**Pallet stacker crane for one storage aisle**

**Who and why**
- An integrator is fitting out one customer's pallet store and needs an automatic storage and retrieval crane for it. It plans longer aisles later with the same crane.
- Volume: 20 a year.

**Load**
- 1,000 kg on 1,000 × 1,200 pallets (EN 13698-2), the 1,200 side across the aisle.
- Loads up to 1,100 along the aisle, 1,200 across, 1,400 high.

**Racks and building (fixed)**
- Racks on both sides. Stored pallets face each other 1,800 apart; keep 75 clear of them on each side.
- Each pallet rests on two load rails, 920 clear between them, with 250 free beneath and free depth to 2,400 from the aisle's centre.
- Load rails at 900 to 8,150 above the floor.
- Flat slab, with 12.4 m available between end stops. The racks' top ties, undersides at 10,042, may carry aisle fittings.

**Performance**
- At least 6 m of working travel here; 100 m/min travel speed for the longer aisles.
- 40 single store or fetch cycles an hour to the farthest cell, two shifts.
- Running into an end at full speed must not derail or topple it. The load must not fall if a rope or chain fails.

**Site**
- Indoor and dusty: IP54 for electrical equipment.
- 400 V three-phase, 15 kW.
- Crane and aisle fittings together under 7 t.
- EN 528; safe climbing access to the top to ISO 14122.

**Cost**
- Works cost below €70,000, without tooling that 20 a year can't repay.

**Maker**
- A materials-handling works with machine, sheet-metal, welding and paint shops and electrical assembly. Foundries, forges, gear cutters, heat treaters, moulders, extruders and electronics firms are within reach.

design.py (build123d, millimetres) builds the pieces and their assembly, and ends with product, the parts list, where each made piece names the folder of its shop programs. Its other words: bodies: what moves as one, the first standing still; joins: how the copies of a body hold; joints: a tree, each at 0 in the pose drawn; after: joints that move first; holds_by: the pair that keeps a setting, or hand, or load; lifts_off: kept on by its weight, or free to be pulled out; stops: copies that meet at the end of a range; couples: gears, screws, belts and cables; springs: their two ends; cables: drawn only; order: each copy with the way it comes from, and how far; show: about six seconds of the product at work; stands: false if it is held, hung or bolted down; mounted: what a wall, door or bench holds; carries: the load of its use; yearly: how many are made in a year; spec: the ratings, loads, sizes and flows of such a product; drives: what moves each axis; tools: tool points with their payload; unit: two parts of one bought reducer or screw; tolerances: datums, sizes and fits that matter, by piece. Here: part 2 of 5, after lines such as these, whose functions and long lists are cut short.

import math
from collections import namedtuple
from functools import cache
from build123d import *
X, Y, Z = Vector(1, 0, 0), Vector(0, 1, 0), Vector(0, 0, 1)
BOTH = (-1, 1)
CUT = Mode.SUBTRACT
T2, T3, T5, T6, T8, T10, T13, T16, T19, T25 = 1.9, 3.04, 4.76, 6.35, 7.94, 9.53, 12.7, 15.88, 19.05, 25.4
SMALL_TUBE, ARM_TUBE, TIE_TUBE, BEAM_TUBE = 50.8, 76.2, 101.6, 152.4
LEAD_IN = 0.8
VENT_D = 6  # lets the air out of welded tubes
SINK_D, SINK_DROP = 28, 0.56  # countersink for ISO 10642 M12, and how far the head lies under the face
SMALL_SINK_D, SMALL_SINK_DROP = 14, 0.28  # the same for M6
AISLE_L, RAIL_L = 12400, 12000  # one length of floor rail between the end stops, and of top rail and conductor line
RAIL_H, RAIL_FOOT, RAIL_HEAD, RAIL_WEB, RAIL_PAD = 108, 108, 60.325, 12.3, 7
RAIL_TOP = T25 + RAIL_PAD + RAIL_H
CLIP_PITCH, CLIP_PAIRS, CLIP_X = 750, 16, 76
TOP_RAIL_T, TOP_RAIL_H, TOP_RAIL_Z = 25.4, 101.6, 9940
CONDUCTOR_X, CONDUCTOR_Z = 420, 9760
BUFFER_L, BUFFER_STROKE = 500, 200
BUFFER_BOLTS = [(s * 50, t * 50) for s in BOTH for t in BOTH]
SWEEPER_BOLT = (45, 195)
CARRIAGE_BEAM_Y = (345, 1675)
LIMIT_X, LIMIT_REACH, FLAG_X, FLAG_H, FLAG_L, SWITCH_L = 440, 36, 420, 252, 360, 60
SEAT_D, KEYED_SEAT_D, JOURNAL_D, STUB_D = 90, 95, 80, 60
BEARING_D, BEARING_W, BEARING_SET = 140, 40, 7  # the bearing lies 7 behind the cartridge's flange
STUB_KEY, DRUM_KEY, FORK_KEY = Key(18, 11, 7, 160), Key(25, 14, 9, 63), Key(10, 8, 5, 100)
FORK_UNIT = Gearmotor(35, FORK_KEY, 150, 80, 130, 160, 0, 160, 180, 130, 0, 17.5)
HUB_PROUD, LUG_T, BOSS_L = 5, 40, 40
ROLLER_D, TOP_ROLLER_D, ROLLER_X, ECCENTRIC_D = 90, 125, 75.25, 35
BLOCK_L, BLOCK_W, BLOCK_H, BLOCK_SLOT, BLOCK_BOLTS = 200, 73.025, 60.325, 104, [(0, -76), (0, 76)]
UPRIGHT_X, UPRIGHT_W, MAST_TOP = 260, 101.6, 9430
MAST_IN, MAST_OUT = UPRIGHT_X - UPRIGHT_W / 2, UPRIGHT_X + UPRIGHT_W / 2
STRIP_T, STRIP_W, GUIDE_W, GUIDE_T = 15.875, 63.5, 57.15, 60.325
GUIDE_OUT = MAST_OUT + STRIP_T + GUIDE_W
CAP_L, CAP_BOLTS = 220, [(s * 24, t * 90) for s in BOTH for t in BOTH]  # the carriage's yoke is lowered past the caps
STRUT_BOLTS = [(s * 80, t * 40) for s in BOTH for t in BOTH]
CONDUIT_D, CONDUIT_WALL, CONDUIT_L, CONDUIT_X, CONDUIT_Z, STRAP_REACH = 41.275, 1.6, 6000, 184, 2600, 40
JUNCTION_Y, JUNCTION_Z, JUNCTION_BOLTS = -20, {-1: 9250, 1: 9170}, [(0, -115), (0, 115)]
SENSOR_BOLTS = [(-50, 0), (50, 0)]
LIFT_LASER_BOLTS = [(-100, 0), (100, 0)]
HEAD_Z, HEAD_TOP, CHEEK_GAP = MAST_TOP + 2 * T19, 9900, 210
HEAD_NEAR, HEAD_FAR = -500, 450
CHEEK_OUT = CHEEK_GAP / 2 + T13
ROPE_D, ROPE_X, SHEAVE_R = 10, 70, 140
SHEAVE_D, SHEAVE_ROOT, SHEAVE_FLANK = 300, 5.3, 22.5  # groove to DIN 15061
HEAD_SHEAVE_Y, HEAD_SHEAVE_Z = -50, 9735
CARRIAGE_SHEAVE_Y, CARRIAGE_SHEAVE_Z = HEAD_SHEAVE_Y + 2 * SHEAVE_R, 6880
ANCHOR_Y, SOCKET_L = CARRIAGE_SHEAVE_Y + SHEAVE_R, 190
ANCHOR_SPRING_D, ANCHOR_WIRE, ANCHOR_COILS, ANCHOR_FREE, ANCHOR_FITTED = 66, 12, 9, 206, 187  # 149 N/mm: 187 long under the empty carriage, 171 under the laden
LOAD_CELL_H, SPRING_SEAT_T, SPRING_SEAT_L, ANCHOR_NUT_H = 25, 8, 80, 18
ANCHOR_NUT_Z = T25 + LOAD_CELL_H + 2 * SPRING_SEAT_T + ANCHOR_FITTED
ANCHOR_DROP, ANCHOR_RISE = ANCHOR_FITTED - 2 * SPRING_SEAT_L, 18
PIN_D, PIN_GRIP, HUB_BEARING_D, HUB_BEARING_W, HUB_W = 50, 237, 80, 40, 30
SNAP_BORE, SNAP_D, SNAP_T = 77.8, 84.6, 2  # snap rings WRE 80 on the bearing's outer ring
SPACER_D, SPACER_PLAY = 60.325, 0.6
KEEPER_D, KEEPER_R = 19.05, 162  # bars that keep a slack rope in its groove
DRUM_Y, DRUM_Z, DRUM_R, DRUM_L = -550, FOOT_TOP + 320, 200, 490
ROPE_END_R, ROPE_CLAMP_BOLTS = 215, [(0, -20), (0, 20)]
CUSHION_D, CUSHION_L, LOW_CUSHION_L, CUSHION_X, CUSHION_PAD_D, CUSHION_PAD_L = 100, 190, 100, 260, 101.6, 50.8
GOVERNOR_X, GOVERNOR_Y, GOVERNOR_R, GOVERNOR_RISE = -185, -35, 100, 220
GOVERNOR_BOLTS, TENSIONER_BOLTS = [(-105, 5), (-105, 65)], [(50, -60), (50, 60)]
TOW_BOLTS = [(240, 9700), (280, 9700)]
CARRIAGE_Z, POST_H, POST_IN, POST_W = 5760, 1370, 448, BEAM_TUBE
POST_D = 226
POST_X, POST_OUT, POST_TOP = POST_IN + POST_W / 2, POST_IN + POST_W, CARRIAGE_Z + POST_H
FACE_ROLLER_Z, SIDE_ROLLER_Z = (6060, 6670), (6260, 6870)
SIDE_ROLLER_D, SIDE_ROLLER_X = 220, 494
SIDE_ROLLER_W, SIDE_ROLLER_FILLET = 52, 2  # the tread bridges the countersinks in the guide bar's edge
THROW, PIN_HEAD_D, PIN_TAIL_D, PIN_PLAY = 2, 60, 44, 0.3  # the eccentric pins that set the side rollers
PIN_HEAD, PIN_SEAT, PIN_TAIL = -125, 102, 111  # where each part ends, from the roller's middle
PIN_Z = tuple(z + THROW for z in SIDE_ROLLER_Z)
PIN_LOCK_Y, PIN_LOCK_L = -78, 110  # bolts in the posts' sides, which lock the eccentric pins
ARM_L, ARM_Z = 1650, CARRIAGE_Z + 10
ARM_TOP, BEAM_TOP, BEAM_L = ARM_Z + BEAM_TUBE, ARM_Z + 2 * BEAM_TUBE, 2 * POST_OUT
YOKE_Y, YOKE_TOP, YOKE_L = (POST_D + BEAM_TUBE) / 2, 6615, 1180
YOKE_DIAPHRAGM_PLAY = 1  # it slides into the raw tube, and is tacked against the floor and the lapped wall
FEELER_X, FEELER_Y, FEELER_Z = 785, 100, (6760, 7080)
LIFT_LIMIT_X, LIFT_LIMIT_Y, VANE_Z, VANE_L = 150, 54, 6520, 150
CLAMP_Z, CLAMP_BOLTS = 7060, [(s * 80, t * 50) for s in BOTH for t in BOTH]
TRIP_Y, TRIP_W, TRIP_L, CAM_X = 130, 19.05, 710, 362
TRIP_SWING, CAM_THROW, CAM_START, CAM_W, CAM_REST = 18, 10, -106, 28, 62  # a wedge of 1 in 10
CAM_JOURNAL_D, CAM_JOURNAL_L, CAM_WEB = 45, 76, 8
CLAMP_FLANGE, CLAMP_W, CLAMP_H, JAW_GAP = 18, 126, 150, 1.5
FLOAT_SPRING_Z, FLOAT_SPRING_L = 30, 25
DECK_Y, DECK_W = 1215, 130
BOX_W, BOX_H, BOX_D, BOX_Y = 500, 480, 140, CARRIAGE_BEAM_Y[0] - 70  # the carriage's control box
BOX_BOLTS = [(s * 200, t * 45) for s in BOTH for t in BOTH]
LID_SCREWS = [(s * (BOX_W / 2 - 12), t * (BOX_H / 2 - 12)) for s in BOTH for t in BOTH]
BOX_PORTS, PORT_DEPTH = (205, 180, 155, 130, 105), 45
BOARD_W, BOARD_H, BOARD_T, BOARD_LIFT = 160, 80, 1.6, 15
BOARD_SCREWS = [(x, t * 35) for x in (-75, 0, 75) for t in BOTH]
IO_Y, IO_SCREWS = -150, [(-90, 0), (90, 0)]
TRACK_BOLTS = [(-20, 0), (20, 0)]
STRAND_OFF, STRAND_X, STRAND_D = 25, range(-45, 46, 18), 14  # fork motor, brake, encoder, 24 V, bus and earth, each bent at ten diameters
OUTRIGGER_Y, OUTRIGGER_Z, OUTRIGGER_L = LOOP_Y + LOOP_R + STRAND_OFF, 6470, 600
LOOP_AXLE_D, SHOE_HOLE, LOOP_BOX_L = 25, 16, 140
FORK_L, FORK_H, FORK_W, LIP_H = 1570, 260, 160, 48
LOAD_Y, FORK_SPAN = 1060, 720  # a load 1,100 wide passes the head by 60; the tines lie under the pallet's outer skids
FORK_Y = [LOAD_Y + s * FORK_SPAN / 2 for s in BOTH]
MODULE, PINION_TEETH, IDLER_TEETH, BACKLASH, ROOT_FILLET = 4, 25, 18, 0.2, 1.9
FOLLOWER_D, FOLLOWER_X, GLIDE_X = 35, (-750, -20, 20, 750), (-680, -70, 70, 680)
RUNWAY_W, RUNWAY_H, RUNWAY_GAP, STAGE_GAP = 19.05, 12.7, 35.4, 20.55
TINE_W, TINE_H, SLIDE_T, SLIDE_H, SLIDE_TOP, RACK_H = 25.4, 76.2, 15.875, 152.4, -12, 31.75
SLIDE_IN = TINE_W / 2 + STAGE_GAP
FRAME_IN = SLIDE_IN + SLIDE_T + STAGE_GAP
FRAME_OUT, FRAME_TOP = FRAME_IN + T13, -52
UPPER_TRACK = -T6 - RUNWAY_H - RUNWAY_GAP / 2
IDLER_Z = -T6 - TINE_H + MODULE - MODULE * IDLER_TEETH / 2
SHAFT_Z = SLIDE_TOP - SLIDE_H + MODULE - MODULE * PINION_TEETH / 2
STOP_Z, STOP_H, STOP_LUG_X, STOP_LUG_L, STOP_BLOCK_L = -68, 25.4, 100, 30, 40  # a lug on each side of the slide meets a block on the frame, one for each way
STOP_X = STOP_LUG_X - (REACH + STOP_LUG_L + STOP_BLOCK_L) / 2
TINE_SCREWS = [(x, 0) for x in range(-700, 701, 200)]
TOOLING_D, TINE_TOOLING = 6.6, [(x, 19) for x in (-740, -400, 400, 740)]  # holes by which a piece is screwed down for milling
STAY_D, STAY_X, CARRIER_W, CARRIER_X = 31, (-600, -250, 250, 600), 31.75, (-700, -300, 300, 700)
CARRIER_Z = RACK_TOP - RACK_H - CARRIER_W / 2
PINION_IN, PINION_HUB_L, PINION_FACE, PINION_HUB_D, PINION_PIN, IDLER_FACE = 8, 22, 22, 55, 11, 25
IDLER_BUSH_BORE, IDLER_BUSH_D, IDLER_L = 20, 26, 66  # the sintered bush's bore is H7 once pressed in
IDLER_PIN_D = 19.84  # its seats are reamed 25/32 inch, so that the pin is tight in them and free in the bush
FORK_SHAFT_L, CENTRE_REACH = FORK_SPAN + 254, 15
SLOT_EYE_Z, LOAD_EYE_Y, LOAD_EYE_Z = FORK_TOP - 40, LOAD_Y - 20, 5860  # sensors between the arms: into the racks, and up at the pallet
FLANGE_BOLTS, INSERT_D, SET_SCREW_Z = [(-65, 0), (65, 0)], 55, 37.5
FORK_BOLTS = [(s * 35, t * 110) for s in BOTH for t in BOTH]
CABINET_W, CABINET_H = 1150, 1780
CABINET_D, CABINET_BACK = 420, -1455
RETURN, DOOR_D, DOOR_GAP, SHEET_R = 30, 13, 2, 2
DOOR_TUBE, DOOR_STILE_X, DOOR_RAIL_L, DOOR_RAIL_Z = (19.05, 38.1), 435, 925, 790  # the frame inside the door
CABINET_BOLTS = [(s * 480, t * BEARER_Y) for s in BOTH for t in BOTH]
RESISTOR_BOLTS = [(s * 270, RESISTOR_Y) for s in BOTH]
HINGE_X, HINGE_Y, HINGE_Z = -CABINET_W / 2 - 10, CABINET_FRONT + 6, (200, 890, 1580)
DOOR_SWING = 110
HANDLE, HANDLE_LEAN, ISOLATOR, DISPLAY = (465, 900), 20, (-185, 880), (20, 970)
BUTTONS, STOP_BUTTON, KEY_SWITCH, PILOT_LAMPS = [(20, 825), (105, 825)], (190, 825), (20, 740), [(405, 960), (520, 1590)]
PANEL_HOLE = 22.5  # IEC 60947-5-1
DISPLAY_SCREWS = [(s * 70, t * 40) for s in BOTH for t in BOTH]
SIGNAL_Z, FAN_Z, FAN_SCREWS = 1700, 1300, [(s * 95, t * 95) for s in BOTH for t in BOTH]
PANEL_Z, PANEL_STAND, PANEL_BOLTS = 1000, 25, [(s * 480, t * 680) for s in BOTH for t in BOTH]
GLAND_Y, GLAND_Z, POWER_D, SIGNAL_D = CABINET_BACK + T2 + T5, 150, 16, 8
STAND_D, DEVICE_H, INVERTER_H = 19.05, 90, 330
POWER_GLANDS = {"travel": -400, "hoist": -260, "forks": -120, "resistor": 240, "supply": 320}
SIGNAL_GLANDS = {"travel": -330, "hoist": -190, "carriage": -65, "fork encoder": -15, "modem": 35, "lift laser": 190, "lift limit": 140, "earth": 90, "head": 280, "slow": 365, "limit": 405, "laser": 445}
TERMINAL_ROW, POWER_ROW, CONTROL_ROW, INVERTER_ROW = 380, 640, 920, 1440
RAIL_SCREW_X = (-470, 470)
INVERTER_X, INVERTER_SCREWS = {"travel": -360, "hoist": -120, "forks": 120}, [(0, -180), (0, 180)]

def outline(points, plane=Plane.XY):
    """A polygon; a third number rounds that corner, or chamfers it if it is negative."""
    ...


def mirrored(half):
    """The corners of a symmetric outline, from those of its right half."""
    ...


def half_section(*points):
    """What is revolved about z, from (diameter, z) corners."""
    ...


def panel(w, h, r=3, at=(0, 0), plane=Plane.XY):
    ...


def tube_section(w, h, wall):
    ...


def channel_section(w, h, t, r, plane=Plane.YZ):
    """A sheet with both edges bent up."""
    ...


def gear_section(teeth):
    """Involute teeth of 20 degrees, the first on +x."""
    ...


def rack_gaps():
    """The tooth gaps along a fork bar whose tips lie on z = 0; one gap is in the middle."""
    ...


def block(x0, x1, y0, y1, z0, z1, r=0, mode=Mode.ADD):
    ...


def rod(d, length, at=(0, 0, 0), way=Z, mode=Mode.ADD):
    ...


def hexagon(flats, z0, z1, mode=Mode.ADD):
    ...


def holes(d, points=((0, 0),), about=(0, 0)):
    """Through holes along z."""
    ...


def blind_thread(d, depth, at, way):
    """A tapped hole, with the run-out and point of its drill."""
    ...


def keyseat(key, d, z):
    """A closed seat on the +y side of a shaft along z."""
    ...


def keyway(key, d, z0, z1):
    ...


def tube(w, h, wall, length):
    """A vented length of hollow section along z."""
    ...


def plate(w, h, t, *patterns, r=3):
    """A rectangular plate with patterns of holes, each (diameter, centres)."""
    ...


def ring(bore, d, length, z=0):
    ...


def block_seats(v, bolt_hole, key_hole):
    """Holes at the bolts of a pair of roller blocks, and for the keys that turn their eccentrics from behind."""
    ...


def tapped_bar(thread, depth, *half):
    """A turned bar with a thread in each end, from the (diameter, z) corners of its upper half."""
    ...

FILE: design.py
def bearing_hub():
    """The N7 seat for an NNF 5010, as wide as the room between its snap rings."""
    return [(HUB_BEARING_D, HUB_W / 2, -0.5), (HUB_BEARING_D, -HUB_W / 2, -0.5)]


def make_sheave():
    half = HUB_W / 2
    vee = SHEAVE_R - ROPE_D / 2 + SHEAVE_ROOT - SHEAVE_ROOT / math.sin(math.radians(SHEAVE_FLANK))
    mouth = (SHEAVE_D / 2 - vee) * math.tan(math.radians(SHEAVE_FLANK))
    with BuildPart() as part:
        revolve(half_section(*bearing_hub(), (SHEAVE_D, -half, -1), (SHEAVE_D, -mouth), (2 * vee, 0, SHEAVE_ROOT), (SHEAVE_D, mouth), (SHEAVE_D, half, -1)), Axis.Z)
    return part.part


def make_rope_keeper():
    with BuildPart() as part:
        rod(KEEPER_D, CHEEK_GAP)
    return part.part


def make_side_roller():
    rim = [(SIDE_ROLLER_D - 50, HUB_W / 2, SIDE_ROLLER_FILLET), (SIDE_ROLLER_D - 50, SIDE_ROLLER_W / 2, -1), (SIDE_ROLLER_D, SIDE_ROLLER_W / 2, -1.5)]
    with BuildPart() as part:
        revolve(half_section(*bearing_hub(), *[(p[0], -p[1], *p[2:]) for p in rim], *reversed(rim)), Axis.Z)
    return part.part


def eccentric_section(*middle):
    """Head and tail of the eccentric pin, with these corners between them."""
    return half_section((0, PIN_HEAD), (PIN_HEAD_D, PIN_HEAD, -1), (PIN_HEAD_D, -HUB_BEARING_W / 2), *middle, (PIN_TAIL_D, PIN_TAIL, -1), (0, PIN_TAIL))


def make_eccentric_pin():
    """A pin spanner turns it; its bolt then clamps shoulder, inner ring and spacer against the post's back."""
    with BuildPart() as part:
        revolve(eccentric_section((PIN_TAIL_D, -HUB_BEARING_W / 2)), Axis.Z)
        rod(PIN_D - 0.02, PIN_SEAT + HUB_BEARING_W / 2, (0, -THROW, -HUB_BEARING_W / 2))
        chamfer(part.edges().filter_by(GeomType.CIRCLE).filter_by_position(Axis.Z, PIN_SEAT - 1, PIN_SEAT + 1).sort_by(SortBy.RADIUS)[-1], LEAD_IN)
        blind_thread(16, 32, (0, 0, PIN_TAIL), -Z)
        for s in BOTH:
            revolve(Pos(s * 18, 0, PIN_HEAD) * half_section((0, 0), (8, 0), (8, 10), (0, 12.4)), Axis((s * 18, 0, 0), Z), mode=CUT)
    return part.part


def make_bearing_pin():
    """With the groove of a circlip DIN 471 50 x 2."""
    d = PIN_D - 0.02
    with BuildPart() as part:
        revolve(half_section((0, -10), (62, -10, -2), (62, 0), (d, 0), (d, PIN_GRIP), (47, PIN_GRIP), (47, PIN_GRIP + 2.15), (d, PIN_GRIP + 2.15), (d, PIN_GRIP + 9, -1.5),
                             (0, PIN_GRIP + 9)), Axis.Z)
    return part.part


def spacer(length):
    return ring(SPACER_D - 2 * T5, SPACER_D, length)


def make_outer_spacer():
    return spacer(CHEEK_GAP / 2 - ROPE_X - HUB_BEARING_W / 2 - SPACER_PLAY)


def make_middle_spacer():
    return spacer(2 * ROPE_X - HUB_BEARING_W)


def make_roller_spacer():
    return spacer(POST_D / 2 - T10 - HUB_BEARING_W / 2)


def make_head_foot():
    return plate(UPRIGHT_W, CAP_L, T19, (17.5, CAP_BOLTS), r=2 * T6)


def make_head_heel():
    return plate(2 * CHEEK_OUT, 150, T19, (16, STRUT_BOLTS))


def make_head_beam():
    return tube(TIE_TUBE, TIE_TUBE, T6, 2 * MAST_OUT)


def make_head_cheek():
    high, notch = HEAD_TOP - HEAD_Z, TIE_TUBE / 2 + 0.3
    with BuildPart() as part:
        extrude(outline([(HEAD_NEAR + T13, 0), (-notch, 0), (-notch, TIE_TUBE, 2 * T6), (notch, TIE_TUBE, 2 * T6), (notch, 0), (HEAD_FAR - T13, 0), (HEAD_FAR - T13, high),
                         (HEAD_NEAR + T13, high)]), T13)
        holes(PIN_D + 0.2, [(HEAD_SHEAVE_Y, HEAD_SHEAVE_Z - HEAD_Z)])
        for y in (-330, 280):  # hand holes
            extrude(panel(190, 220, 50, (y, 240)), T13, mode=CUT)
    return part.part


def make_head_end():
    return plate(2 * CHEEK_OUT, HEAD_TOP - HEAD_Z, T13)


def make_roller_shelf():
    """It passes 40 under the top rail; its two roller blocks stand 20 up beside the rail, and catch the mast if a roller fails."""
    with BuildPart() as part:
        extrude(panel(CHEEK_GAP, BLOCK_L, 0), T13)
        block_seats(0, 17.5, 31)
    return part.part


def make_anchor_spring():
    return ring(ANCHOR_SPRING_D - 2 * ANCHOR_WIRE, ANCHOR_SPRING_D, ANCHOR_FITTED)


def make_spring_seat():
    """The spigots of two seats guide the spring, and meet before it is solid."""
    spigot = ANCHOR_SPRING_D - 2 * ANCHOR_WIRE - 2
    with BuildPart() as part:
        revolve(half_section((0, -SPRING_SEAT_T), (ANCHOR_SPRING_D, -SPRING_SEAT_T, -1), (ANCHOR_SPRING_D, 0), (spigot, 0), (spigot, SPRING_SEAT_L, -1), (0, SPRING_SEAT_L)), Axis.Z)
        holes(20.5)
    return part.part


def make_anchor_plate():
    with BuildPart() as part:
        block(-CHEEK_GAP / 2, CHEEK_GAP / 2, -SHEAVE_R - 60, 50, 0, T25)
        holes(20.5, [(s * ROPE_X, 0) for s in BOTH])
    return part.part


def make_governor_pad():
    with BuildPart() as part:
        block(-125, 25, -GOVERNOR_Y - 50, -GOVERNOR_Y + 50, 0, T13, 3)
        holes(10, GOVERNOR_BOLTS)
    return part.part


def make_tow_bracket():
    with BuildPart() as part:
        extrude(outline(mirrored([(30, 0), (30, 60), (65, 95, 10), (65, 230, 10)])), T10)
        holes(8, TOW_BOLTS, (-UPRIGHT_X, -HEAD_Z - TIE_TUBE))
    return part.part


# ---------------------------------------------------------------- carriage
def post_plate(*rows):
    """With rows of holes, each (diameter, heights)."""
    with BuildPart() as part:
        block(0, POST_W, 0, POST_H, 0, T10, 3)
        for d, heights in rows:
            holes(d, [(SIDE_ROLLER_X - POST_IN, z - CARRIAGE_Z) for z in heights])
    return part.part


def make_post_face():
    """Two holes carry the eccentric pins; through the other two a grease gun's angled nozzle reaches the face rollers' studs."""
    return post_plate((PIN_HEAD_D + PIN_PLAY, PIN_Z), (PIN_HEAD_D + 4, FACE_ROLLER_Z))


def make_post_back():
    return post_plate((PIN_TAIL_D + PIN_PLAY, PIN_Z))


def make_post_inner():
    with BuildPart() as part:
        block(T10 - POST_D / 2, POST_D / 2 - T10, 0, POST_H, 0, T13)
        for z in SIDE_ROLLER_Z:
            extrude(panel(74, SIDE_ROLLER_D + 10, 8, (0, z - CARRIAGE_Z)), T13, mode=CUT)
        for z in FACE_ROLLER_Z:
            block_seats(z - CARRIAGE_Z, 17.5, 31)
        holes(12, CLAMP_BOLTS, (0, CLAMP_Z - CARRIAGE_Z))
    return part.part


def make_post_outer():
    with BuildPart() as part:
        block(T10 - POST_D / 2, POST_D / 2 - T10, 0, POST_H, 0, T6)
        for z in SIDE_ROLLER_Z:  # the rollers and their spacers go in here
            extrude(panel(100, SIDE_ROLLER_D + 20, 20, (0, z - CARRIAGE_Z)), T6, mode=CUT)
        for z in FACE_ROLLER_Z:  # socket and key reach the face rollers through here
            block_seats(z - CARRIAGE_Z, 40, 31)
        holes(12, [(PIN_LOCK_Y, z - CARRIAGE_Z) for z in PIN_Z])
    return part.part


def make_post_pad():
    return plate(136, 150, T10, (PIN_HEAD_D + PIN_PLAY, [(SIDE_ROLLER_X - POST_X, 0)]), r=8)


def make_post_diaphragm():
    """Carries a flange of the arm on through the post."""
    return plate(POST_W - T13 - T6, POST_D - 2 * T10, T10, (20, [(0, 0)]), r=20)


def make_carriage_arm():
    with BuildPart() as part:
        extrude(tube_section(BEAM_TUBE, BEAM_TUBE, T10), ARM_L)
        rod(6, T10, (0, BEAM_TUBE / 2, DECK_Y - POST_D / 2), -Y, CUT)
    return part.part


def make_carriage_beam():
    """It lies on top of the arms, so that they come down beside the base."""
    with BuildPart() as part:
        extrude(tube_section(BEAM_TUBE, BEAM_TUBE, T6), BEAM_L / 2, both=True)
        for u, v in BOX_BOLTS:
            rod(6, T6, (v, BEAM_TUBE / 2, u), -Y, CUT)
    return part.part


def make_yoke():
    """Its seams to the posts run on round the corners of each lap, where their toes are ground."""
    return tube(BEAM_TUBE, BEAM_TUBE, T6, YOKE_L)


def make_yoke_diaphragm():
    """Keeps the yoke square where one of its walls laps a post."""
    side = BEAM_TUBE - 2 * T6 - YOKE_DIAPHRAGM_PLAY
    return plate(side, side, T6, (VENT_D, [(0, 0)]), r=7)


def make_arm_gusset():
    """Laps the side of post and arm, in the plane of their webs, and runs out at the arm's neutral axis."""
    with BuildPart() as part:
        extrude(outline([(-90, 0, 10), (130, 0), (230, 28), (420, 28), (600, 58, 10), (600, 94, 10), (420, 124), (230, 124), (130, 178), (-90, 178, 10)]), T13)
    return part.part


def make_yoke_cheek():
    low, high = YOKE_TOP - CARRIAGE_SHEAVE_Z, POST_TOP - T13 - CARRIAGE_SHEAVE_Z
    with BuildPart() as part:
        extrude(outline([(-105, low), (25, low), (70, -70, 30), (70, high), (-70, high), (-70, 0, 30)]), T13)
        holes(PIN_D + 0.2)
    return part.part


def make_yoke_cap():
    return plate(2 * CHEEK_OUT + 16, 140, T13)


def make_fork_pad():
    return plate(120, 260, T19, (12, FORK_BOLTS))


def make_deck():
    with BuildPart() as part:
        extrude(channel_section(DECK_W, 32, T5, 6), POST_OUT, both=True)
        holes(6.6, [(s * POST_X, 0) for s in BOTH])
    return part.part


def make_feeler_arm():
    with BuildPart() as part:
        block(POST_OUT - FEELER_X, 0, -12, 12, 0, T10)
        rod(40, T10)
        holes(18)
    return part.part


def make_sensor_stand():
    with BuildPart() as part:
        extrude(outline(mirrored([(25, ARM_TOP - SLOT_EYE_Z), (25, 22, 8)])), T10)
        holes(18)
    return part.part


def make_limit_vane():
    return plate(50.8, T19, VANE_L, r=0)


def make_outrigger():
    return tube(SMALL_TUBE, SMALL_TUBE, T5, OUTRIGGER_L)


def make_trip_shaft():
    """A square bar that lies loose in the sockets of both safety cams, and only turns them."""
    with BuildPart() as part:
        Box(TRIP_W, TRIP_W, TRIP_L)
    return part.part


def make_trip_lever():
    reach = TRIP_Y - GOVERNOR_Y - GOVERNOR_R
    with BuildPart() as part:
        extrude(outline([(24, -26, 10), (24, 26, 10), (-reach - 8, 10), (-reach - 8, -10)]), T13)
        extrude(panel(TRIP_W + 0.3, TRIP_W + 0.3, 0), T13, mode=CUT)
        rod(6.5, 40, (-reach, 20, T13 / 2), -Y, CUT)  # the governor's rope, between two swaged stops
    return part.part


def make_sensor_board():
    return plate(BOARD_W, BOARD_H, BOARD_T, (3.2, BOARD_SCREWS), r=0)


# ---------------------------------------------------------------- forks; bars lie along x with their teeth on z = 0
def make_fork_side():
    with BuildPart() as part:
        block(-FORK_L / 2, FORK_L / 2, -FORK_H, FRAME_TOP, 0, T13, 8)
        extrude(panel(44, 144, 21, (0, SHAFT_Z - 50)), T13, mode=CUT)  # the cross shaft comes up through here
        for s in BOTH:
            extrude(panel(250, 90, 30, (s * 480, -170)), T13, mode=CUT)
        holes(16, [(x, IDLER_Z) for x in FOLLOWER_X])
        holes(12, [(STOP_LUG_X, STOP_Z), *[(x, IDLER_Z) for x in GLIDE_X]])
        holes(13.5, [*[(x, CARRIER_Z) for x in CARRIER_X], (STOP_X, STOP_Z)])
        holes(12, FLANGE_BOLTS, (0, SHAFT_Z))
    return part.part


def make_fork_foot():
    return plate(120, 260, T13, (13.5, FORK_BOLTS))


def make_fixed_rack():
    with BuildPart() as part:
        extrude(panel(FORK_L, TINE_W, 0), RACK_H)
        extrude(rack_gaps(), TINE_W, both=True, mode=CUT)
    return part.part


def make_rack_carrier():
    with BuildPart() as part:
        Box(CARRIER_W, CARRIER_W, 2 * FRAME_IN)
        for s in BOTH:
            blind_thread(12, 22, (0, 0, s * FRAME_IN), -s * Z)
    return part.part


def runway(y, z, height, mode):
    """A rib or a roller's groove, along the whole bar."""
    extrude(panel(RUNWAY_W, height, 0, (y, z), Plane.YZ), FORK_L / 2, both=True, mode=mode)


def make_slide_bar():
    """Half of a middle stage, with its runway milled from the solid."""
    tips, face = SLIDE_TOP - SLIDE_H, SLIDE_T / 2
    with BuildPart() as part:
        extrude(panel(FORK_L, SLIDE_T, 0), SLIDE_H)
        runway(face + RUNWAY_W / 2, IDLER_Z - tips, RUNWAY_GAP + 2 * RUNWAY_H, Mode.ADD)
        runway(face + RUNWAY_W / 2, IDLER_Z - tips, RUNWAY_GAP, CUT)
        for d, places in ((16, FOLLOWER_X), (12, GLIDE_X)):
            for x in places:
                rod(d, SLIDE_T, (x, face, UPPER_TRACK - tips), -Y, CUT)
        rod(IDLER_PIN_D, SLIDE_T, (0, face, IDLER_Z - tips), -Y, CUT)
        with Locations(*[Plane((x, face, IDLER_Z - tips), z_dir=Y) for x in STAY_X]):
            CounterSinkHole(6.75, SINK_D / 2, counter_sink_angle=90)
        extrude(rack_gaps(), SLIDE_T, both=True, mode=CUT)
    return part.part


def make_stop_lug():
    return plate(STOP_LUG_L, STOP_H, SLIDE_T, r=0)


def make_stop_block():
    return plate(STOP_BLOCK_L, STOP_H, T19, (12, [(0, 0)]), r=0)


def make_slide_stay():
    return tapped_bar(12, 22, (STAY_D, SLIDE_IN, -0.8))


def make_tine_bar():
    """Both runways are milled from the solid."""
    with BuildPart() as part:
        extrude(panel(FORK_L, TINE_W + 2 * RUNWAY_W, 0), TINE_H)
        for s in BOTH:
            runway(s * (TINE_W + RUNWAY_W) / 2, UPPER_TRACK + T6 + TINE_H, RUNWAY_GAP, CUT)
        for u, v in TINE_SCREWS:
            blind_thread(6, 16, (u, v, TINE_H), -Z)
        for x, z in TINE_TOOLING:
            rod(TOOLING_D, 2 * TINE_H, (x, TINE_H, z), -Y, CUT)
        extrude(rack_gaps(), TINE_W + RUNWAY_W, both=True, mode=CUT)
    return part.part


def make_tine_plate():
    with BuildPart() as part:
        extrude(channel_section(FORK_W, LIP_H, T6, 10), FORK_L / 2, both=True)  # goes under an EN 13698-2 pallet of 1,000 x 1,200, between the rack's two load rails
        with Locations(*[Plane((u, v, 0), z_dir=-Z) for u, v in TINE_SCREWS]):
            CounterSinkHole(3.3, SMALL_SINK_D / 2, counter_sink_angle=90)
    return part.part


def make_pinion():
    length = PINION_HUB_L + PINION_FACE
    with BuildPart() as part:
        extrude(Pos(0, 0, PINION_HUB_L) * gear_section(PINION_TEETH), PINION_FACE)
        revolve(half_section((0, 0), (PINION_HUB_D, 0, -1), (PINION_HUB_D, PINION_HUB_L), (0, PINION_HUB_L)), Axis.Z)
        with Locations(Plane.XY.offset(length), -Plane.XY):
            CounterSinkHole(FORK_UNIT.bore / 2, FORK_UNIT.bore / 2 + LEAD_IN, counter_sink_angle=90)
        rod(8, PINION_HUB_D, (PINION_HUB_D / 2, 0, PINION_PIN), -X, CUT)
    return part.part


def make_idler():
    with BuildPart() as part:
        extrude(gear_section(IDLER_TEETH), IDLER_FACE / 2, both=True)
        revolve(half_section((0, -IDLER_L / 2), (44, -IDLER_L / 2, -1), (44, IDLER_L / 2, -1), (0, IDLER_L / 2)), Axis.Z)
        with Locations(*[Plane((0, 0, s * IDLER_L / 2), z_dir=s * Z) for s in BOTH]):
            CounterSinkHole(IDLER_BUSH_D / 2, IDLER_BUSH_D / 2 + LEAD_IN, counter_sink_angle=90)
    return part.part


def make_idler_pin():
    half, d = SLIDE_IN + SLIDE_T - 0.5, IDLER_PIN_D + 0.04
    with BuildPart() as part:
        revolve(half_section((0, -half), (d, -half, -1), (d, half, -1), (0, half)), Axis.Z)
    return part.part


def pinion_places():
    """Each pinion's hub end along the cross shaft, and the way its teeth lie from there."""
    return [(y - LOAD_Y + s * PINION_IN, s) for y in FORK_Y for s in BOTH]


def fork_key_place():
    return FORK_Y[0] + FRAME_OUT + BOSS_L + FORK_UNIT.width / 2 - LOAD_Y


def make_cross_shaft():
    half, d = FORK_SHAFT_L / 2, FORK_UNIT.bore - 0.02
    with BuildPart() as part:
        revolve(half_section((0, -half), (d, -half, -1), (d, half, -1), (0, half)), Axis.Z)
        keyseat(FORK_KEY, FORK_UNIT.bore, fork_key_place())
        for z, s in pinion_places():
            rod(8, d, (0, d / 2, z + s * PINION_PIN), -Y, CUT)
    return part.part


# ---------------------------------------------------------------- cabinet
def make_cabinet_side():
    middle = CABINET_H / 2
    with BuildPart() as part:
        extrude(channel_section(CABINET_D, RETURN, T2, SHEET_R), middle - T3, both=True)
        holes(PANEL_HOLE, [(SIGNAL_Z - middle, 0)])
        extrude(panel(177, 177, 3, (FAN_Z - middle, 0)), T2, mode=CUT)
        holes(4.5, FAN_SCREWS, (FAN_Z - middle, 0))
    return part.part


def make_cabinet_floor():
    return plate(CABINET_W, CABINET_D, T3, (13.5, CABINET_BOLTS))


def make_cabinet_roof():
    return plate(CABINET_W, CABINET_D, T3)


def make_cabinet_back():
    with BuildPart() as part:
        block(6 - CABINET_W / 2, CABINET_W / 2 - 6, 0, CABINET_H, 0, T2, 3)
        extrude(panel(920, 50, 10, (20, GLAND_Z)), T2, mode=CUT)
    return part.part


def make_cabinet_sill():
    """Its ends lap behind the sides' returns."""
    return plate(CABINET_W - 12, RETURN - T3, T2, r=0)


def make_gland_plate():
    return plate(1000, 90, T5, (25, [(x, 0) for x in POWER_GLANDS.values()]), (20, [(x, 0) for x in SIGNAL_GLANDS.values()]), r=8)


def make_panel_stand():
    return ring(8, STAND_D, PANEL_STAND)


def make_mounting_panel():
    rails = [(x, z - PANEL_Z) for x in RAIL_SCREW_X for z in (TERMINAL_ROW, POWER_ROW, CONTROL_ROW)]
    inverters = [(x + u, INVERTER_ROW + v - PANEL_Z) for x in INVERTER_X.values() for u, v in INVERTER_SCREWS]
    return plate(1020, 1420, T3, (10, PANEL_BOLTS), (6.4, rails + inverters), r=8)


def make_door():
    corner = SHEET_R + T2 + 2
    with BuildPart() as part:
        extrude(channel_section(CABINET_H, DOOR_D, T2, SHEET_R), CABINET_W / 2 - corner, both=True)
        extrude(channel_section(CABINET_W, DOOR_D, T2, SHEET_R, Plane.XZ), CABINET_H / 2 - corner, both=True)
        fittings = [HANDLE, ISOLATOR, DISPLAY, *BUTTONS, STOP_BUTTON, KEY_SWITCH, *PILOT_LAMPS]
        holes(PANEL_HOLE, [(-x, z - CABINET_H / 2) for x, z in fittings])  # seen from the inside
        holes(4.5, DISPLAY_SCREWS, (-DISPLAY[0], DISPLAY[1] - CABINET_H / 2))
    return part.part


def make_door_stile():
    return tube(*DOOR_TUBE, T2, 2 * DOOR_RAIL_Z + DOOR_TUBE[0])


def make_door_rail():
    return tube(*DOOR_TUBE, T2, DOOR_RAIL_L)


def make_latch_keeper():
    return plate(72, 240, T3)


def make_name_plate():
    return plate(500, 175, T2, r=8)


def make_notice_plate():
    return plate(135, 75, T2, r=5)


# ---------------------------------------------------------------- standard parts
HEX = {8: (13, 5.3), 10: (16, 6.4), 12: (18, 7.5), 16: (24, 10), 20: (30, 12.5), 30: (46, 18.7)}  # across flats, head
CAP = {3: (5.5, 2.5), 4: (7, 3), 5: (8.5, 4), 6: (10, 5), 8: (13, 6), 10: (16, 8), 12: (18, 10)}  # head, key


@cache
def make_bolt(d, length):
    flats, head = HEX[d]
    with BuildPart() as part:
        hexagon(flats, -length, head)
        revolve(half_section((0, -length), (d, -length, -0.6), (d, 0), (1.2 * flats, 0), (1.2 * flats, head - 0.08 * flats), (0.95 * flats, head), (0, head)), Axis.Z, mode=Mode.INTERSECT)
    return part.part


@cache
def make_cap_screw(d, length):
    head, key = CAP[d]
    with BuildPart() as part:
        revolve(half_section((0, -length), (d, -length, -0.4), (d, 0), (head, 0), (head, d, -0.1 * d), (0, d)), Axis.Z)
        hexagon(key, 0.45 * d, d, CUT)
    return part.part


@cache
def make_sunk_screw(d, length):
    with BuildPart() as part:
        revolve(half_section((0, -length), (d, -length, -0.1 * d), (d, -0.62 * d), (2.24 * d, 0), (0, 0)), Axis.Z)
        hexagon(2 * d / 3, -0.44 * d, 0, CUT)
    return part.part


@cache
def make_nut(d, height, flats=None):
    with BuildPart() as part:
        hexagon(flats or HEX[d][0], 0, height)
        holes(d)
    return part.part


def make_lock_nut():
    with BuildPart() as part:
        hexagon(7, 0, 3.2)
        revolve(half_section((0, 3.2), (6.6, 3.2), (5.6, 5), (0, 5)), Axis.Z)
        holes(4)
    return part.part


def make_clinch_nut():
    with BuildPart() as part:
        revolve(half_section((5, -0.9), (6.4, -0.9), (6.4, 0), (8.7, 0), (8.7, 2), (5, 2)), Axis.Z)
    return part.part


def make_earth_lug():
    with BuildPart() as part:
        rod(16, 1.5)
        block(0, 14, -3, 3, 0, 1.5)
        rod(7, 14, (10, 0, 4), X)
        holes(8.4)
    return part.part


@cache
def make_dowel(d, length):
    with BuildPart() as part:
        revolve(half_section((0, 0), (d, 0, -0.1 * d), (d, length, -0.1 * d), (0, length)), Axis.Z)
    return part.part


def make_key(key, d):
    """Drawn where it lies on a shaft of diameter d along z."""
    with BuildPart() as part:
        with BuildSketch(Plane((0, d / 2 - key.sunk, 0), x_dir=Z, z_dir=Y)):
            SlotOverall(key.length, key.w)
        extrude(amount=key.h)
    return part.part


def make_bearing_ring(bore, d, width):
    """Inner and outer ring meet at the rollers' pitch circle."""
    with BuildPart() as part:
        revolve(half_section((bore, -width / 2, -1), (d, -width / 2, -1), (d, width / 2, -1), (bore, width / 2, -1)), Axis.Z)
    return part.part


def make_spherical_ring(race, mode):
    """A ring of a 22216; the two meet on the sphere of the rollers, which hold them together."""
    with BuildPart() as part:
        add(make_bearing_ring(JOURNAL_D, BEARING_D, BEARING_W))
        Sphere(race / 2, mode=mode)
    return part.part


def make_grooved_ring():
    """The outer ring of an NNF 5010."""
    with BuildPart() as part:
        add(make_bearing_ring(65.06, HUB_BEARING_D, HUB_BEARING_W - 1))
        for z in (HUB_W / 2, -HUB_W / 2 - SNAP_T):
            add(ring(SNAP_BORE, SNAP_D, SNAP_T, z), mode=CUT)
    return part.part


def make_circlip(bore, d, t):
    with BuildPart() as part:
        rod(d, t)
        holes(bore)
        block(0, d, -4, 4, 0, t, mode=CUT)
    return part.part


def make_roller_stud():
    """The fixed part of an NUKRE 90, with a socket in each end; the plate's face is z = 0."""
    with BuildPart() as part:
        revolve(half_section((0, -60), (30, -60, -1), (30, -29), (ECCENTRIC_D, -29, -0.5), (ECCENTRIC_D, 0), (53, 0), (53, 5), (47, 5), (47, 38), (53, 38), (53, 40), (0, 40)), Axis.Z)
        hexagon(14, 30, 40, CUT)
        hexagon(14, -60, -50, CUT)
    return part.part

def make_roller_tyre(d):
    with BuildPart() as part:
        revolve(half_section((53.4, 4), (d, 4, -1.5), (d, 39, -1.5), (53.4, 39), (53.4, 37.95), (47.06, 37.95), (47.06, 5.05), (53.4, 5.05)), Axis.Z)
    return part.part


def make_cam_follower():
    with BuildPart() as part:
        revolve(half_section((0, -32.5), (16, -32.5, -0.8), (16, 0), (27, 0), (27, 0.8), (FOLLOWER_D, 0.8, -0.6), (FOLLOWER_D, 18.8, -0.6), (27, 18.8), (27, 19.5), (0, 19.5)), Axis.Z)
        hexagon(6, 14, 19.5, CUT)
    return part.part


def make_glide_pad():
    """Screwed in from behind until the next stage has 0.25 of side play, then locked by its nut."""
    with BuildPart() as part:
        revolve(half_section((0, -23), (12, -23, -0.8), (12, 1.5), (30, 1.5), (30, STAGE_GAP - 0.25, -2.5), (0, STAGE_GAP - 0.25)), Axis.Z)
        hexagon(6, -23, -18, CUT)
    return part.part


def make_flange_bearing():
    with BuildPart() as part:
        extrude(outline([(-99, 0, 15.5), (0, -50.5, 45), (99, 0, 15.5), (0, 50.5, 45)]), 15)  # UCFL207: 161 x 90; its wide holes let the pinions' mesh be set
        rod(88, 32)
        holes(INSERT_D + 0.06)
        holes(16, FLANGE_BOLTS)
    return part.part


def make_bearing_insert():
    """The flange bearing's inner ring, with the collar for its set screw."""
    with BuildPart() as part:
        add(ring(FORK_UNIT.bore, INSERT_D, 42, 1))
        rod(6, INSERT_D / 2, (0, 0, SET_SCREW_Z), -Y, CUT)
    return part.part


def make_set_screw():
    with BuildPart() as part:
        revolve(half_section((0, -10), (6, -10, -1), (6, 0), (0, 0)), Axis.Z)
        hexagon(3, -3.5, 0, CUT)
    return part.part


def make_conduit_bush():
    """Its three barbed rings are drawn as the tube presses them in."""
    tip = CONDUIT_D - 2 * CONDUIT_WALL + 0.08
    barbs = [point for z in (-15, -10, -5) for point in ((35.5, z), (tip, z + 2), (tip, z + 3.5), (35.5, z + 3.5))]
    with BuildPart() as part:
        revolve(half_section((32, -15), *barbs, (35.5, 0), (CONDUIT_D, 0), (CONDUIT_D, 4, 1), (32, 4, 3)), Axis.Z)
    return part.part


def make_gland(thread, bore):
    with BuildPart() as part:
        hexagon(thread + 5, 0, 6)
        revolve(half_section((0, -8), (thread, -8, -0.6), (thread, 6), (thread + 3, 6), (thread + 3, 28, 5), (0, 28)), Axis.Z)
        holes(bore)
    return part.part


def make_plug():
    """Its barb snaps behind the post's pad."""
    d, grip = PIN_HEAD_D + PIN_PLAY - 0.1, T10 + 0.3
    with BuildPart() as part:
        revolve(half_section((0, 3), (d + 10, 3, 2), (d + 10, 0), (d, 0), (d, -grip), (d + 1.2, -grip), (d - 1, -grip - 4), (d - 3, -grip - 4), (d - 3, 0), (0, 0)), Axis.Z)
    return part.part


# ---------------------------------------------------------------- gearmotors: z along the output, x along the motor
def motor_axis(unit, along):
    """A point on the motor's axis, so far from the gear case."""
    return Vector(unit.front + along, unit.offset, unit.width / 2)


def make_gear_case(unit):
    hub, wall, r = unit.bore + 25, 12, 0.3 * unit.width
    middle = (unit.offset, unit.width / 2)
    with BuildPart() as part:
        extrude(panel(unit.height, unit.width, r, middle, Plane.YZ.offset(-unit.back)), unit.back + unit.front)
        fillet(part.faces().sort_by(Axis.X)[0].edges(), r / 3)
        rod(hub + 50, unit.width)
        block(-unit.lug - 28, 20 - unit.back, unit.lug_offset - 28, unit.lug_offset + 28, 0, LUG_T, 27)  # torque arm with its rubber bush
        extrude(panel(unit.height - 2 * wall, unit.width - 60, r / 2, middle, Plane.YZ.offset(wall - unit.back)), unit.back + unit.front - 2 * wall, mode=CUT)
        holes(hub + 0.06)
        holes(unit.eye, [(-unit.lug, unit.lug_offset)])
        rod(0.16 * unit.motor_d + 2, wall, motor_axis(unit, 0), -X, CUT)
    return part.part


def make_gear_output(unit):
    """The hollow shaft with its wheel."""
    hub, wheel, end = unit.bore + 25, unit.height + 2 * unit.offset - 46, unit.width + HUB_PROUD
    teeth = unit.width / 2 + 0.08 * unit.motor_d + 0.5
    with BuildPart() as part:
        revolve(half_section((unit.bore, -HUB_PROUD, -1), (hub, -HUB_PROUD), (hub, 30.1), (hub + 10, 30.1), (hub + 10, teeth), (wheel, teeth), (wheel, teeth + 20), (hub + 10, teeth + 20),
                             (hub + 10, unit.width - 30.1), (hub, unit.width - 30.1), (hub, end), (unit.bore, end, -1)), Axis.Z)
        keyway(unit.key, unit.bore, -HUB_PROUD, end)
    return part.part


def motor_gland(unit):
    """Where the motor's cable leaves the terminal box, toward the gear case."""
    return motor_axis(unit, 0.35 * unit.motor_l - 20) - Y * (0.62 * unit.motor_d)


def make_stator(unit):
    """Finned frame with windings, end shields, terminal box and fan cowl."""
    d, length = unit.motor_d, unit.motor_l
    with BuildPart() as part:
        with BuildSketch(Plane(motor_axis(unit, 20), x_dir=Y, z_dir=X)):
            Circle(0.43 * d)
            with PolarLocations(0.44 * d, 20):
                Rectangle(0.1 * d, 0.025 * d)
        extrude(amount=length - 20)
        rod(0.94 * d, 20, motor_axis(unit, 0), X)
        rod(d, 0.5 * d + 20, motor_axis(unit, length - 20), X)
        fillet(part.edges().sort_by(Axis.X)[-1], 0.03 * d)
        with Locations(motor_axis(unit, 0.55 * length) - Y * (0.56 * d)):
            Box(0.4 * length, 0.32 * d, 0.5 * d)
        rod(26, 20, motor_gland(unit), X)
        rod(d - 8, 0.5 * d - 4, motor_axis(unit, length), X, CUT)
        rod(0.5 * d + 1, length - 50, motor_axis(unit, 25), X, CUT)
        rod(0.16 * d + 0.06, length + d, motor_axis(unit, 0), X, CUT)
        with BuildSketch(Plane(motor_axis(unit, length + 0.5 * d), x_dir=Y, z_dir=X)):  # air inlets
            with PolarLocations(0.33 * d, 10):
                Circle(0.07 * d)
        extrude(amount=-5, mode=CUT)
    return part.part


def make_rotor(unit):
    d, tip = unit.motor_d, unit.front - unit.bore / 2 - 20
    with BuildPart() as part:
        rod(0.16 * d, tip + unit.motor_l + 0.5 * d + 20, motor_axis(unit, -tip), X)
        rod(0.22 * d, unit.motor_l - 50.2, motor_axis(unit, 25.1), X)
        rod(0.5 * d, 0.5 * unit.motor_l, motor_axis(unit, 0.25 * unit.motor_l), X)
        rod(0.8 * d, 0.08 * d, motor_axis(unit, unit.motor_l + 0.36 * d), X)  # fan
    return part.part


def make_brake(unit):
    with BuildPart() as part:
        rod(0.75 * unit.motor_d, 0.32 * unit.motor_d, motor_axis(unit, unit.motor_l), X)
        rod(0.16 * unit.motor_d + 0.5, unit.motor_d, motor_axis(unit, unit.motor_l), X, CUT)
    return part.part


def encoder_socket(unit):
    return motor_axis(unit, unit.motor_l + 0.5 * unit.motor_d + 30) - Y * 52


def make_encoder(unit):
    seat = motor_axis(unit, unit.motor_l + 0.5 * unit.motor_d)
    with BuildPart() as part:
        rod(72, 50, seat, X)
        rod(15, 20, encoder_socket(unit), Y)
        rod(0.16 * unit.motor_d + 0.5, 22, seat, X, CUT)
    return part.part


# ---------------------------------------------------------------- other bought units
def make_floor_rail():
    with BuildPart() as part:
        extrude(outline(mirrored([(RAIL_FOOT / 2, 0), (RAIL_FOOT / 2, 8), (RAIL_WEB / 2, 8 + (RAIL_FOOT - RAIL_WEB) / 8, 6), (RAIL_WEB / 2, 77, 6), (RAIL_HEAD / 2, 82.5),
                                  (RAIL_HEAD / 2, RAIL_H, 8)]), Plane.XZ), AISLE_L / 2, both=True)
    return part.part


def make_conductor_line():
    with BuildPart() as part:
        extrude(panel(56, 88, 6, (0, 44), Plane.XZ), RAIL_L / 2, both=True)
        extrude(outline(mirrored([(9, -1), (9, 5), (20, 5), (20, 70)]), Plane.XZ), RAIL_L / 2, both=True, mode=CUT)
        ties = TOP_RAIL_Z + TOP_RAIL_H - CONDUCTOR_Z
        for y in range(CLIP_PITCH - RAIL_L // 2, RAIL_L // 2, 2 * CLIP_PITCH):  # hangers under the racks' top ties
            block(-32, 32, y - 20, y + 20, 72, 94)
            rod(10, ties - 94, (0, y, 94))
            block(-25, 25, y - 20, y + 20, ties - 5, ties)
    return part.part


def make_collector():
    """Trolley with its brushes and terminal box."""
    with BuildPart() as part:
        block(-19.8, 19.8, 5.2, 60, -110, 110)
        block(-6, 6, -25, 6, -60, 60)
        block(-30, 30, -90, -25, -60, 60, 6)
    return part.part


def make_tow_fork():
    """Its prongs only push the collector along the aisle, and leave it 20 of float up, down and to each side."""
    with BuildPart() as part:
        block(-58, 50, -72, -48, -68, 68)
        block(-50, 50, -72, -48, -60.1, 60.1, mode=CUT)
        block(TOW_BOLTS[0][0] - CONDUCTOR_X - 15, -50, -72, -48, 0, 8)
        holes(9, TOW_BOLTS, (-CONDUCTOR_X, -CONDUCTOR_Z))
    return part.part


def make_reflector():
    with BuildPart() as part:
        block(-100, 100, 0, 120, 0, 5)
        block(-100, 100, 0, 5, 0, 320)
        holes(9, [(s * 70, 70) for s in BOTH])
    return part.part


def make_hydraulic_buffer():
    head = BUFFER_L - 30
    body = head - BUFFER_STROKE
    with BuildPart() as part:
        extrude(panel(140, 140, 10), 18)
        revolve(half_section((0, 0), (75, 0), (75, body, -4), (36, body), (36, head), (90, head), (90, BUFFER_L, 8), (0, BUFFER_L)), Axis.Z)
        holes(13.5, BUFFER_BOLTS)
    return part.part


def make_sweeper():
    with BuildPart() as part:
        block(-65, 65, -15, 15, 0, 16, 3)
        block(-40, 40, RAIL_TOP + 1 - SWEEPER_BOLT[1], -15, 3, 13)
        holes(9, [(s * SWEEPER_BOLT[0], 0) for s in BOTH])
    return part.part


def make_cushion(length):
    with BuildPart() as part:
        revolve(half_section((0, -20), (12, -20, -0.6), (12, 0), (CUSHION_D, 0), (CUSHION_D, length, 14), (0, length)), Axis.Z)
    return part.part


def make_optical_unit(w, depth, h):
    """A distance laser or data modem on two M8 threads; it looks along +y and has its socket behind."""
    with BuildPart() as part:
        extrude(panel(w, h, 12, (0, h / 2), Plane.XZ), depth / 2, both=True)
        for s in BOTH:
            rod(0.35 * w, 4, (s * 0.22 * w, depth / 2, h / 2), -Y, CUT)
        rod(16, 15, (0, -depth / 2, h / 2), -Y)
        for u, v in SENSOR_BOLTS:
            rod(8, 16, (u, v, 0), mode=CUT)
    return part.part


def make_lift_laser():
    with BuildPart() as part:
        extrude(panel(230, 60), 8)
        extrude(panel(140, 60, 8), 130)
        rod(40, 4, (0, 0, 130), -Z, CUT)
        rod(16, 15, (70, 0, 80), X)
        holes(9, LIFT_LASER_BOLTS)
    return part.part


def make_proximity_switch(d, flats, reach):
    """A threaded barrel, set to stand so far beyond its lock nut."""
    with BuildPart() as part:
        rod(d, SWITCH_L, (0, 0, -reach))
        hexagon(flats, 0, 4)
    return part.part


def make_photo_eye():
    with BuildPart() as part:
        extrude(panel(50, 40, 8), 30)
        rod(18, 20, way=-Z)
    return part.part


def make_junction_box():
    with BuildPart() as part:
        extrude(panel(40, 256), 6)
        extrude(panel(100, 200, 10), 140)
        block(-52, 52, -102, 102, 115, 121, 12)  # the lid's seam
        holes(9, JUNCTION_BOLTS)
    return part.part


def make_loop_box():
    """Terminal box with strain reliefs for the six travelling cables."""
    with BuildPart() as part:
        block(-35, 35, -45, 14, 0, 5, 3)
        block(-65, 65, -120, -40, 0, 60, 14)
        for x in STRAND_X:
            rod(STRAND_D + 3, 25, (x, -LOOP_BOX_L, STRAND_OFF), Y)
        holes(9, TRACK_BOLTS)
    return part.part


def make_conduit_strap():
    r = CONDUIT_D / 2
    with BuildPart() as part:
        extrude(outline([(-STRAP_REACH - 12, 0), (-r, 0), (-r, 2 * r, r - 0.01), (r, 2 * r, r - 0.01), (r, 8), (r + 3, 8), (r + 3, 2 * r + 3, r + 2.9), (-r - 3, 2 * r + 3, r + 2.9),
                         (-r - 3, 3), (-STRAP_REACH - 12, 3)], Plane.XZ), 12, both=True)
        holes(6.6, [(-STRAP_REACH, 0)])
    return part.part


def make_rope_clamp():
    with BuildPart() as part:
        block(-24, 12, -34, 34, 0, 15, 4)
        block(DRUM_R - ROPE_END_R - 2, DRUM_R - ROPE_END_R + ROPE_D - 2, -34, 34, 0, 0.85 * ROPE_D, mode=CUT)  # squeezes the rope against the flange
        holes(9, ROPE_CLAMP_BOLTS)
    return part.part


def make_wedge_socket():
    """Its M20 rod slides in the anchor plate, whose underside is z = 0, and hangs by its nuts on spring and force sensor; the nuts trim the rope's length."""
    with BuildPart() as part:
        extrude(outline(mirrored([(14, -SOCKET_L), (36, -90, 15), (20, -ANCHOR_RISE)]), Plane.YZ), 14, both=True)
        rod(20, ANCHOR_RISE + ANCHOR_NUT_Z + 80, (0, 0, -ANCHOR_RISE))
    return part.part


def make_load_cell():
    with BuildPart() as part:
        rod(56, LOAD_CELL_H)
        rod(12, 40, (0, 0, LOAD_CELL_H / 2), -Y)
        holes(20.5)
    return part.part


def rope_wheel_stand():
    """Two cheeks and a pin for a wheel of the governor's rope."""
    for s in BOTH:
        extrude(outline([(-10, 0), (80, 0), (35, GOVERNOR_RISE + 35, 20), (-35, GOVERNOR_RISE + 35, 20)], Plane.YZ.offset(s * 15.2)), 3, both=True)
    rod(20, 30, (-15, 0, GOVERNOR_RISE), X)


def make_governor():
    with BuildPart() as part:
        block(-120, 20, -10, 80, 0, 14)
        rope_wheel_stand()
        rod(190, 65, (-18, 0, GOVERNOR_RISE - 70), -X)  # fly weights, pawl and ratchet
        block(-85, -18, -10, 60, 0, 90)
        block(-88, -20, -30, 30, GOVERNOR_RISE, GOVERNOR_RISE + 150, 8)  # switch
        holes(11, GOVERNOR_BOLTS)
    return part.part


def make_tensioner():
    with BuildPart() as part:
        block(-20, 70, -80, 80, 0, 12, 5)
        rope_wheel_stand()
        rod(44, GOVERNOR_RISE, (38, 0, 0))  # spring pot
        holes(11, TENSIONER_BOLTS)
    return part.part


def make_rope_wheel():
    with BuildPart() as part:
        revolve(half_section((20.06, -12), (2 * GOVERNOR_R + 12, -12), (2 * GOVERNOR_R + 12, -6), (2 * GOVERNOR_R - 6, -3), (2 * GOVERNOR_R - 6, 3), (2 * GOVERNOR_R + 12, 6),
                             (2 * GOVERNOR_R + 12, 12), (20.06, 12)), Axis.Z)
        with PolarLocations(58, 5):
            Hole(22)
    return part.part


def tee_rail(play, mode):
    """The rail on which a safety clamp floats across the guide bar."""
    section = outline(mirrored([(25 + play, CLAMP_FLANGE), (25 + play, 28 - play), (45 + play, 28 - play), (45 + play, 40 + play)]), Plane.YZ.offset(-CLAMP_W / 2))
    extrude(section, CLAMP_W - 13, mode=mode)


def make_safety_mount():
    """Flange, rail and spring lug of a safety gear; z runs from the post toward the mast."""
    with BuildPart() as part:
        extrude(panel(200, 136, 6), CLAMP_FLANGE)
        tee_rail(0, Mode.ADD)
        block(CLAMP_W / 2 + FLOAT_SPRING_L, 100, -15, 15, 0, FLOAT_SPRING_Z + 12)
        rod(12, 15, (CLAMP_W / 2 + FLOAT_SPRING_L, 0, FLOAT_SPRING_Z), -X)
        holes(13.5, CLAMP_BOLTS)
    return part.part


def make_safety_clamp():
    """The cam draws it along its rail until the fixed jaw bears, so that the whole wedging force stays inside it."""
    depth, cam = POST_IN - GUIDE_OUT, POST_IN - CAM_X
    front = cam + CAM_JOURNAL_L / 2
    with BuildPart() as part:
        block(-CLAMP_W / 2, CLAMP_W / 2, -CLAMP_H / 2, CLAMP_H / 2, CLAMP_FLANGE + 0.1, depth + 50, 4)
        block(-GUIDE_T / 2 - JAW_GAP, GUIDE_T / 2 + 3, -CLAMP_H, CLAMP_H, depth - 4, front, mode=CUT)
        block(40, CLAMP_W / 2, -CLAMP_H / 2, CLAMP_H / 2, cam, front, 4)
        block(50, TRIP_Y + 50, -35, 35, front - CAM_JOURNAL_L, front, 8)
        block(GUIDE_T / 2, TRIP_Y + 34, -CAM_REST, CAM_REST, cam - CAM_W / 2 - 0.2, cam + CAM_W / 2 + 0.2, mode=CUT)  # the cam's pocket, whose roof stops it short of dead centre
        tee_rail(0.1, CUT)
        holes(CAM_JOURNAL_D + 0.1, [(TRIP_Y, 0)])
    return part.part


def make_safety_cam():
    """Hardened and toothed, on journals of its own. It rests 1.6 clear of the guide bar; once lifted against it, the fall draws it tight, with 2.3 of rise to spare."""
    centre = Vector(CAM_THROW, 0).rotate(Axis.Z, CAM_START)
    radius = TRIP_Y + JAW_GAP - GUIDE_T / 2 - centre.rotate(Axis.Z, TRIP_SWING).X
    with BuildPart() as part:
        with BuildSketch():
            add(outline([(-28, -28, 20), (15, -28), (62, -CAM_REST), (110, -CAM_REST), (110, 0), (15, 28), (-28, 28, 20)]))
            with Locations(centre):
                Circle(radius, mode=Mode.INTERSECT)
                with PolarLocations(radius, 18, -29, 36):
                    RegularPolygon(1.4, 4, mode=CUT)
        extrude(amount=CAM_W / 2, both=True)
        Cylinder(CAM_JOURNAL_D / 2, CAM_JOURNAL_L)
        for s in BOTH:
            extrude(panel(TRIP_W + 0.4, TRIP_W + 0.4, 0, plane=Plane.XY.offset(s * CAM_WEB / 2)), s * CAM_JOURNAL_L, mode=CUT)
    return part.part


def make_carriage_box():
    with BuildPart() as part:
        extrude(panel(BOX_W, BOX_H, 8), BOX_D)
        extrude(panel(BOX_W - 6, BOX_H - 6, 5, plane=Plane.XY.offset(3)), BOX_D, mode=CUT)
        for points, d, top in ((LID_SCREWS, 6, BOX_D), (BOARD_SCREWS, 3, BOARD_LIFT), ([(u, IO_Y) for u, v in IO_SCREWS], 5, BOARD_LIFT)):
            for u, v in points:
                rod(20 if top == BOX_D else 2 * d + 1, top, (u, v, 0))
                rod(d, 12, (u, v, top), -Z, CUT)
        for v in BOX_PORTS:  # sealing membranes
            rod(10, BOX_W, (-BOX_W / 2, v, PORT_DEPTH), X, CUT)
        for u, v in BOX_BOLTS:
            rod(6.6, 3, (u, -BOX_H / 2, CARRIAGE_BEAM_Y[0] + v - BOX_Y), Y, CUT)
    return part.part


def make_flanged_device(w, h, depth, screws):
    """A unit on a back plate with holes for M5, and a keypad or label field in front."""
    with BuildPart() as part:
        extrude(panel(max(w, 2 * screws[1][0] + 20), max(h, 2 * screws[1][1] + 20)), 4)
        extrude(panel(w, h, 5), depth)
        block(-0.3 * w, 0.3 * w, 0, 0.35 * h, depth, depth + 5, 3)
        holes(5.5, screws)
    return part.part


def make_braking_resistor():
    with BuildPart() as part:
        extrude(panel(570, 120), 4)
        extrude(panel(500, 120), 75)
        with Locations((0, 0, 45)), GridLocations(40, 0, 11, 1):
            Box(14, 120, 36, mode=CUT)
        holes(10, [(u, 0) for u, v in RESISTOR_BOLTS])
    return part.part


def make_din_rail():
    """Top hat 35 x 7.5 to EN 60715."""
    with BuildPart() as part:
        extrude(outline(mirrored([(13.5, 0), (13.5, 6.5), (17.5, 6.5), (17.5, 7.5), (12.5, 7.5), (12.5, 1)]), Plane.YZ), RAIL_SCREW_X[1] + 15, both=True)
        holes(5.5, [(x, 0) for x in RAIL_SCREW_X])
    return part.part


def make_din_device(w, h, depth):
    """Switchgear whose foot clips behind the lips of the 35 mm rail; its terminals lie on the two shoulders."""
    with BuildPart() as part:
        extrude(outline(mirrored([(17.5, 7.5), (17.5, 6.5), (17, 6.5), (18.5, 3), (h / 2, 3), (h / 2, 0.7 * depth), (0.28 * h, 0.7 * depth), (0.28 * h, depth)]), Plane.YZ), w / 2, both=True)
    return part.part


def make_panel_fitting(d, height, neck=0, behind=45):
    """A button, lamp or sounder with an M22 barrel; the panel's face is z = 0."""
    with BuildPart() as part:
        rod(22, behind, way=-Z)
        rod(30, neck + 2)
        revolve(half_section((0, neck), (d, neck), (d, neck + height, min(d, height) / 3), (0, neck + height)), Axis.Z)
    return part.part


def make_turn_fitting(d, height, grip, behind=45):
    """The same with a key or a wing to turn."""
    with BuildPart() as part:
        add(make_panel_fitting(d, height, behind=behind))
        block(-grip / 2, grip / 2, -0.4 * d, 0.4 * d, height - 2, height + 24, grip / 3)
    return part.part


def make_isolator_body():
    with BuildPart() as part:
        extrude(panel(90, 100, 5), 85)
        rod(22, 22, mode=CUT)
    return part.part


def make_display():
    with BuildPart() as part:
        extrude(panel(175, 115, 8), 24)
        block(-62, 62, -25, 42, 22, 24, 3, CUT)
        rod(20, 16, way=-Z)
        for u, v in DISPLAY_SCREWS:
            rod(4, 12, (u, v, 0), mode=CUT)
    return part.part


def make_vent(depth):
    with BuildPart() as part:
        extrude(panel(210, 210, 8), 6)
        extrude(panel(176, 176), -depth)
        with GridLocations(20, 0, 8, 1):
            Box(10, 160, 2 * depth + 12, mode=CUT)
        holes(4.5, FAN_SCREWS)
    return part.part


def make_hinge_half(s):
    """A weld-on hinge: s = -1 is the lower half with the pin, 1 the upper."""
    reach = -CABINET_W / 2 - HINGE_X
    with BuildPart() as part:
        rod(16, 50, way=s * Z)
        extrude(outline([(-4, 0), (4, 0), (reach, -s * 11), (reach, -s * 25), (reach - 4, -s * 25)]), s * 50)
        if s < 0:
            revolve(half_section((0, 0), (8, 0), (8, 35, -1), (0, 35)), Axis.Z)
            extrude(outline([(4, 0), (reach, -12), (reach, -22), (4, -22), (-6, 0)]).rotate(Axis.Z, -DOOR_SWING), -50)  # the lug that the open door meets
        else:
            holes(8.1)
    return part.part
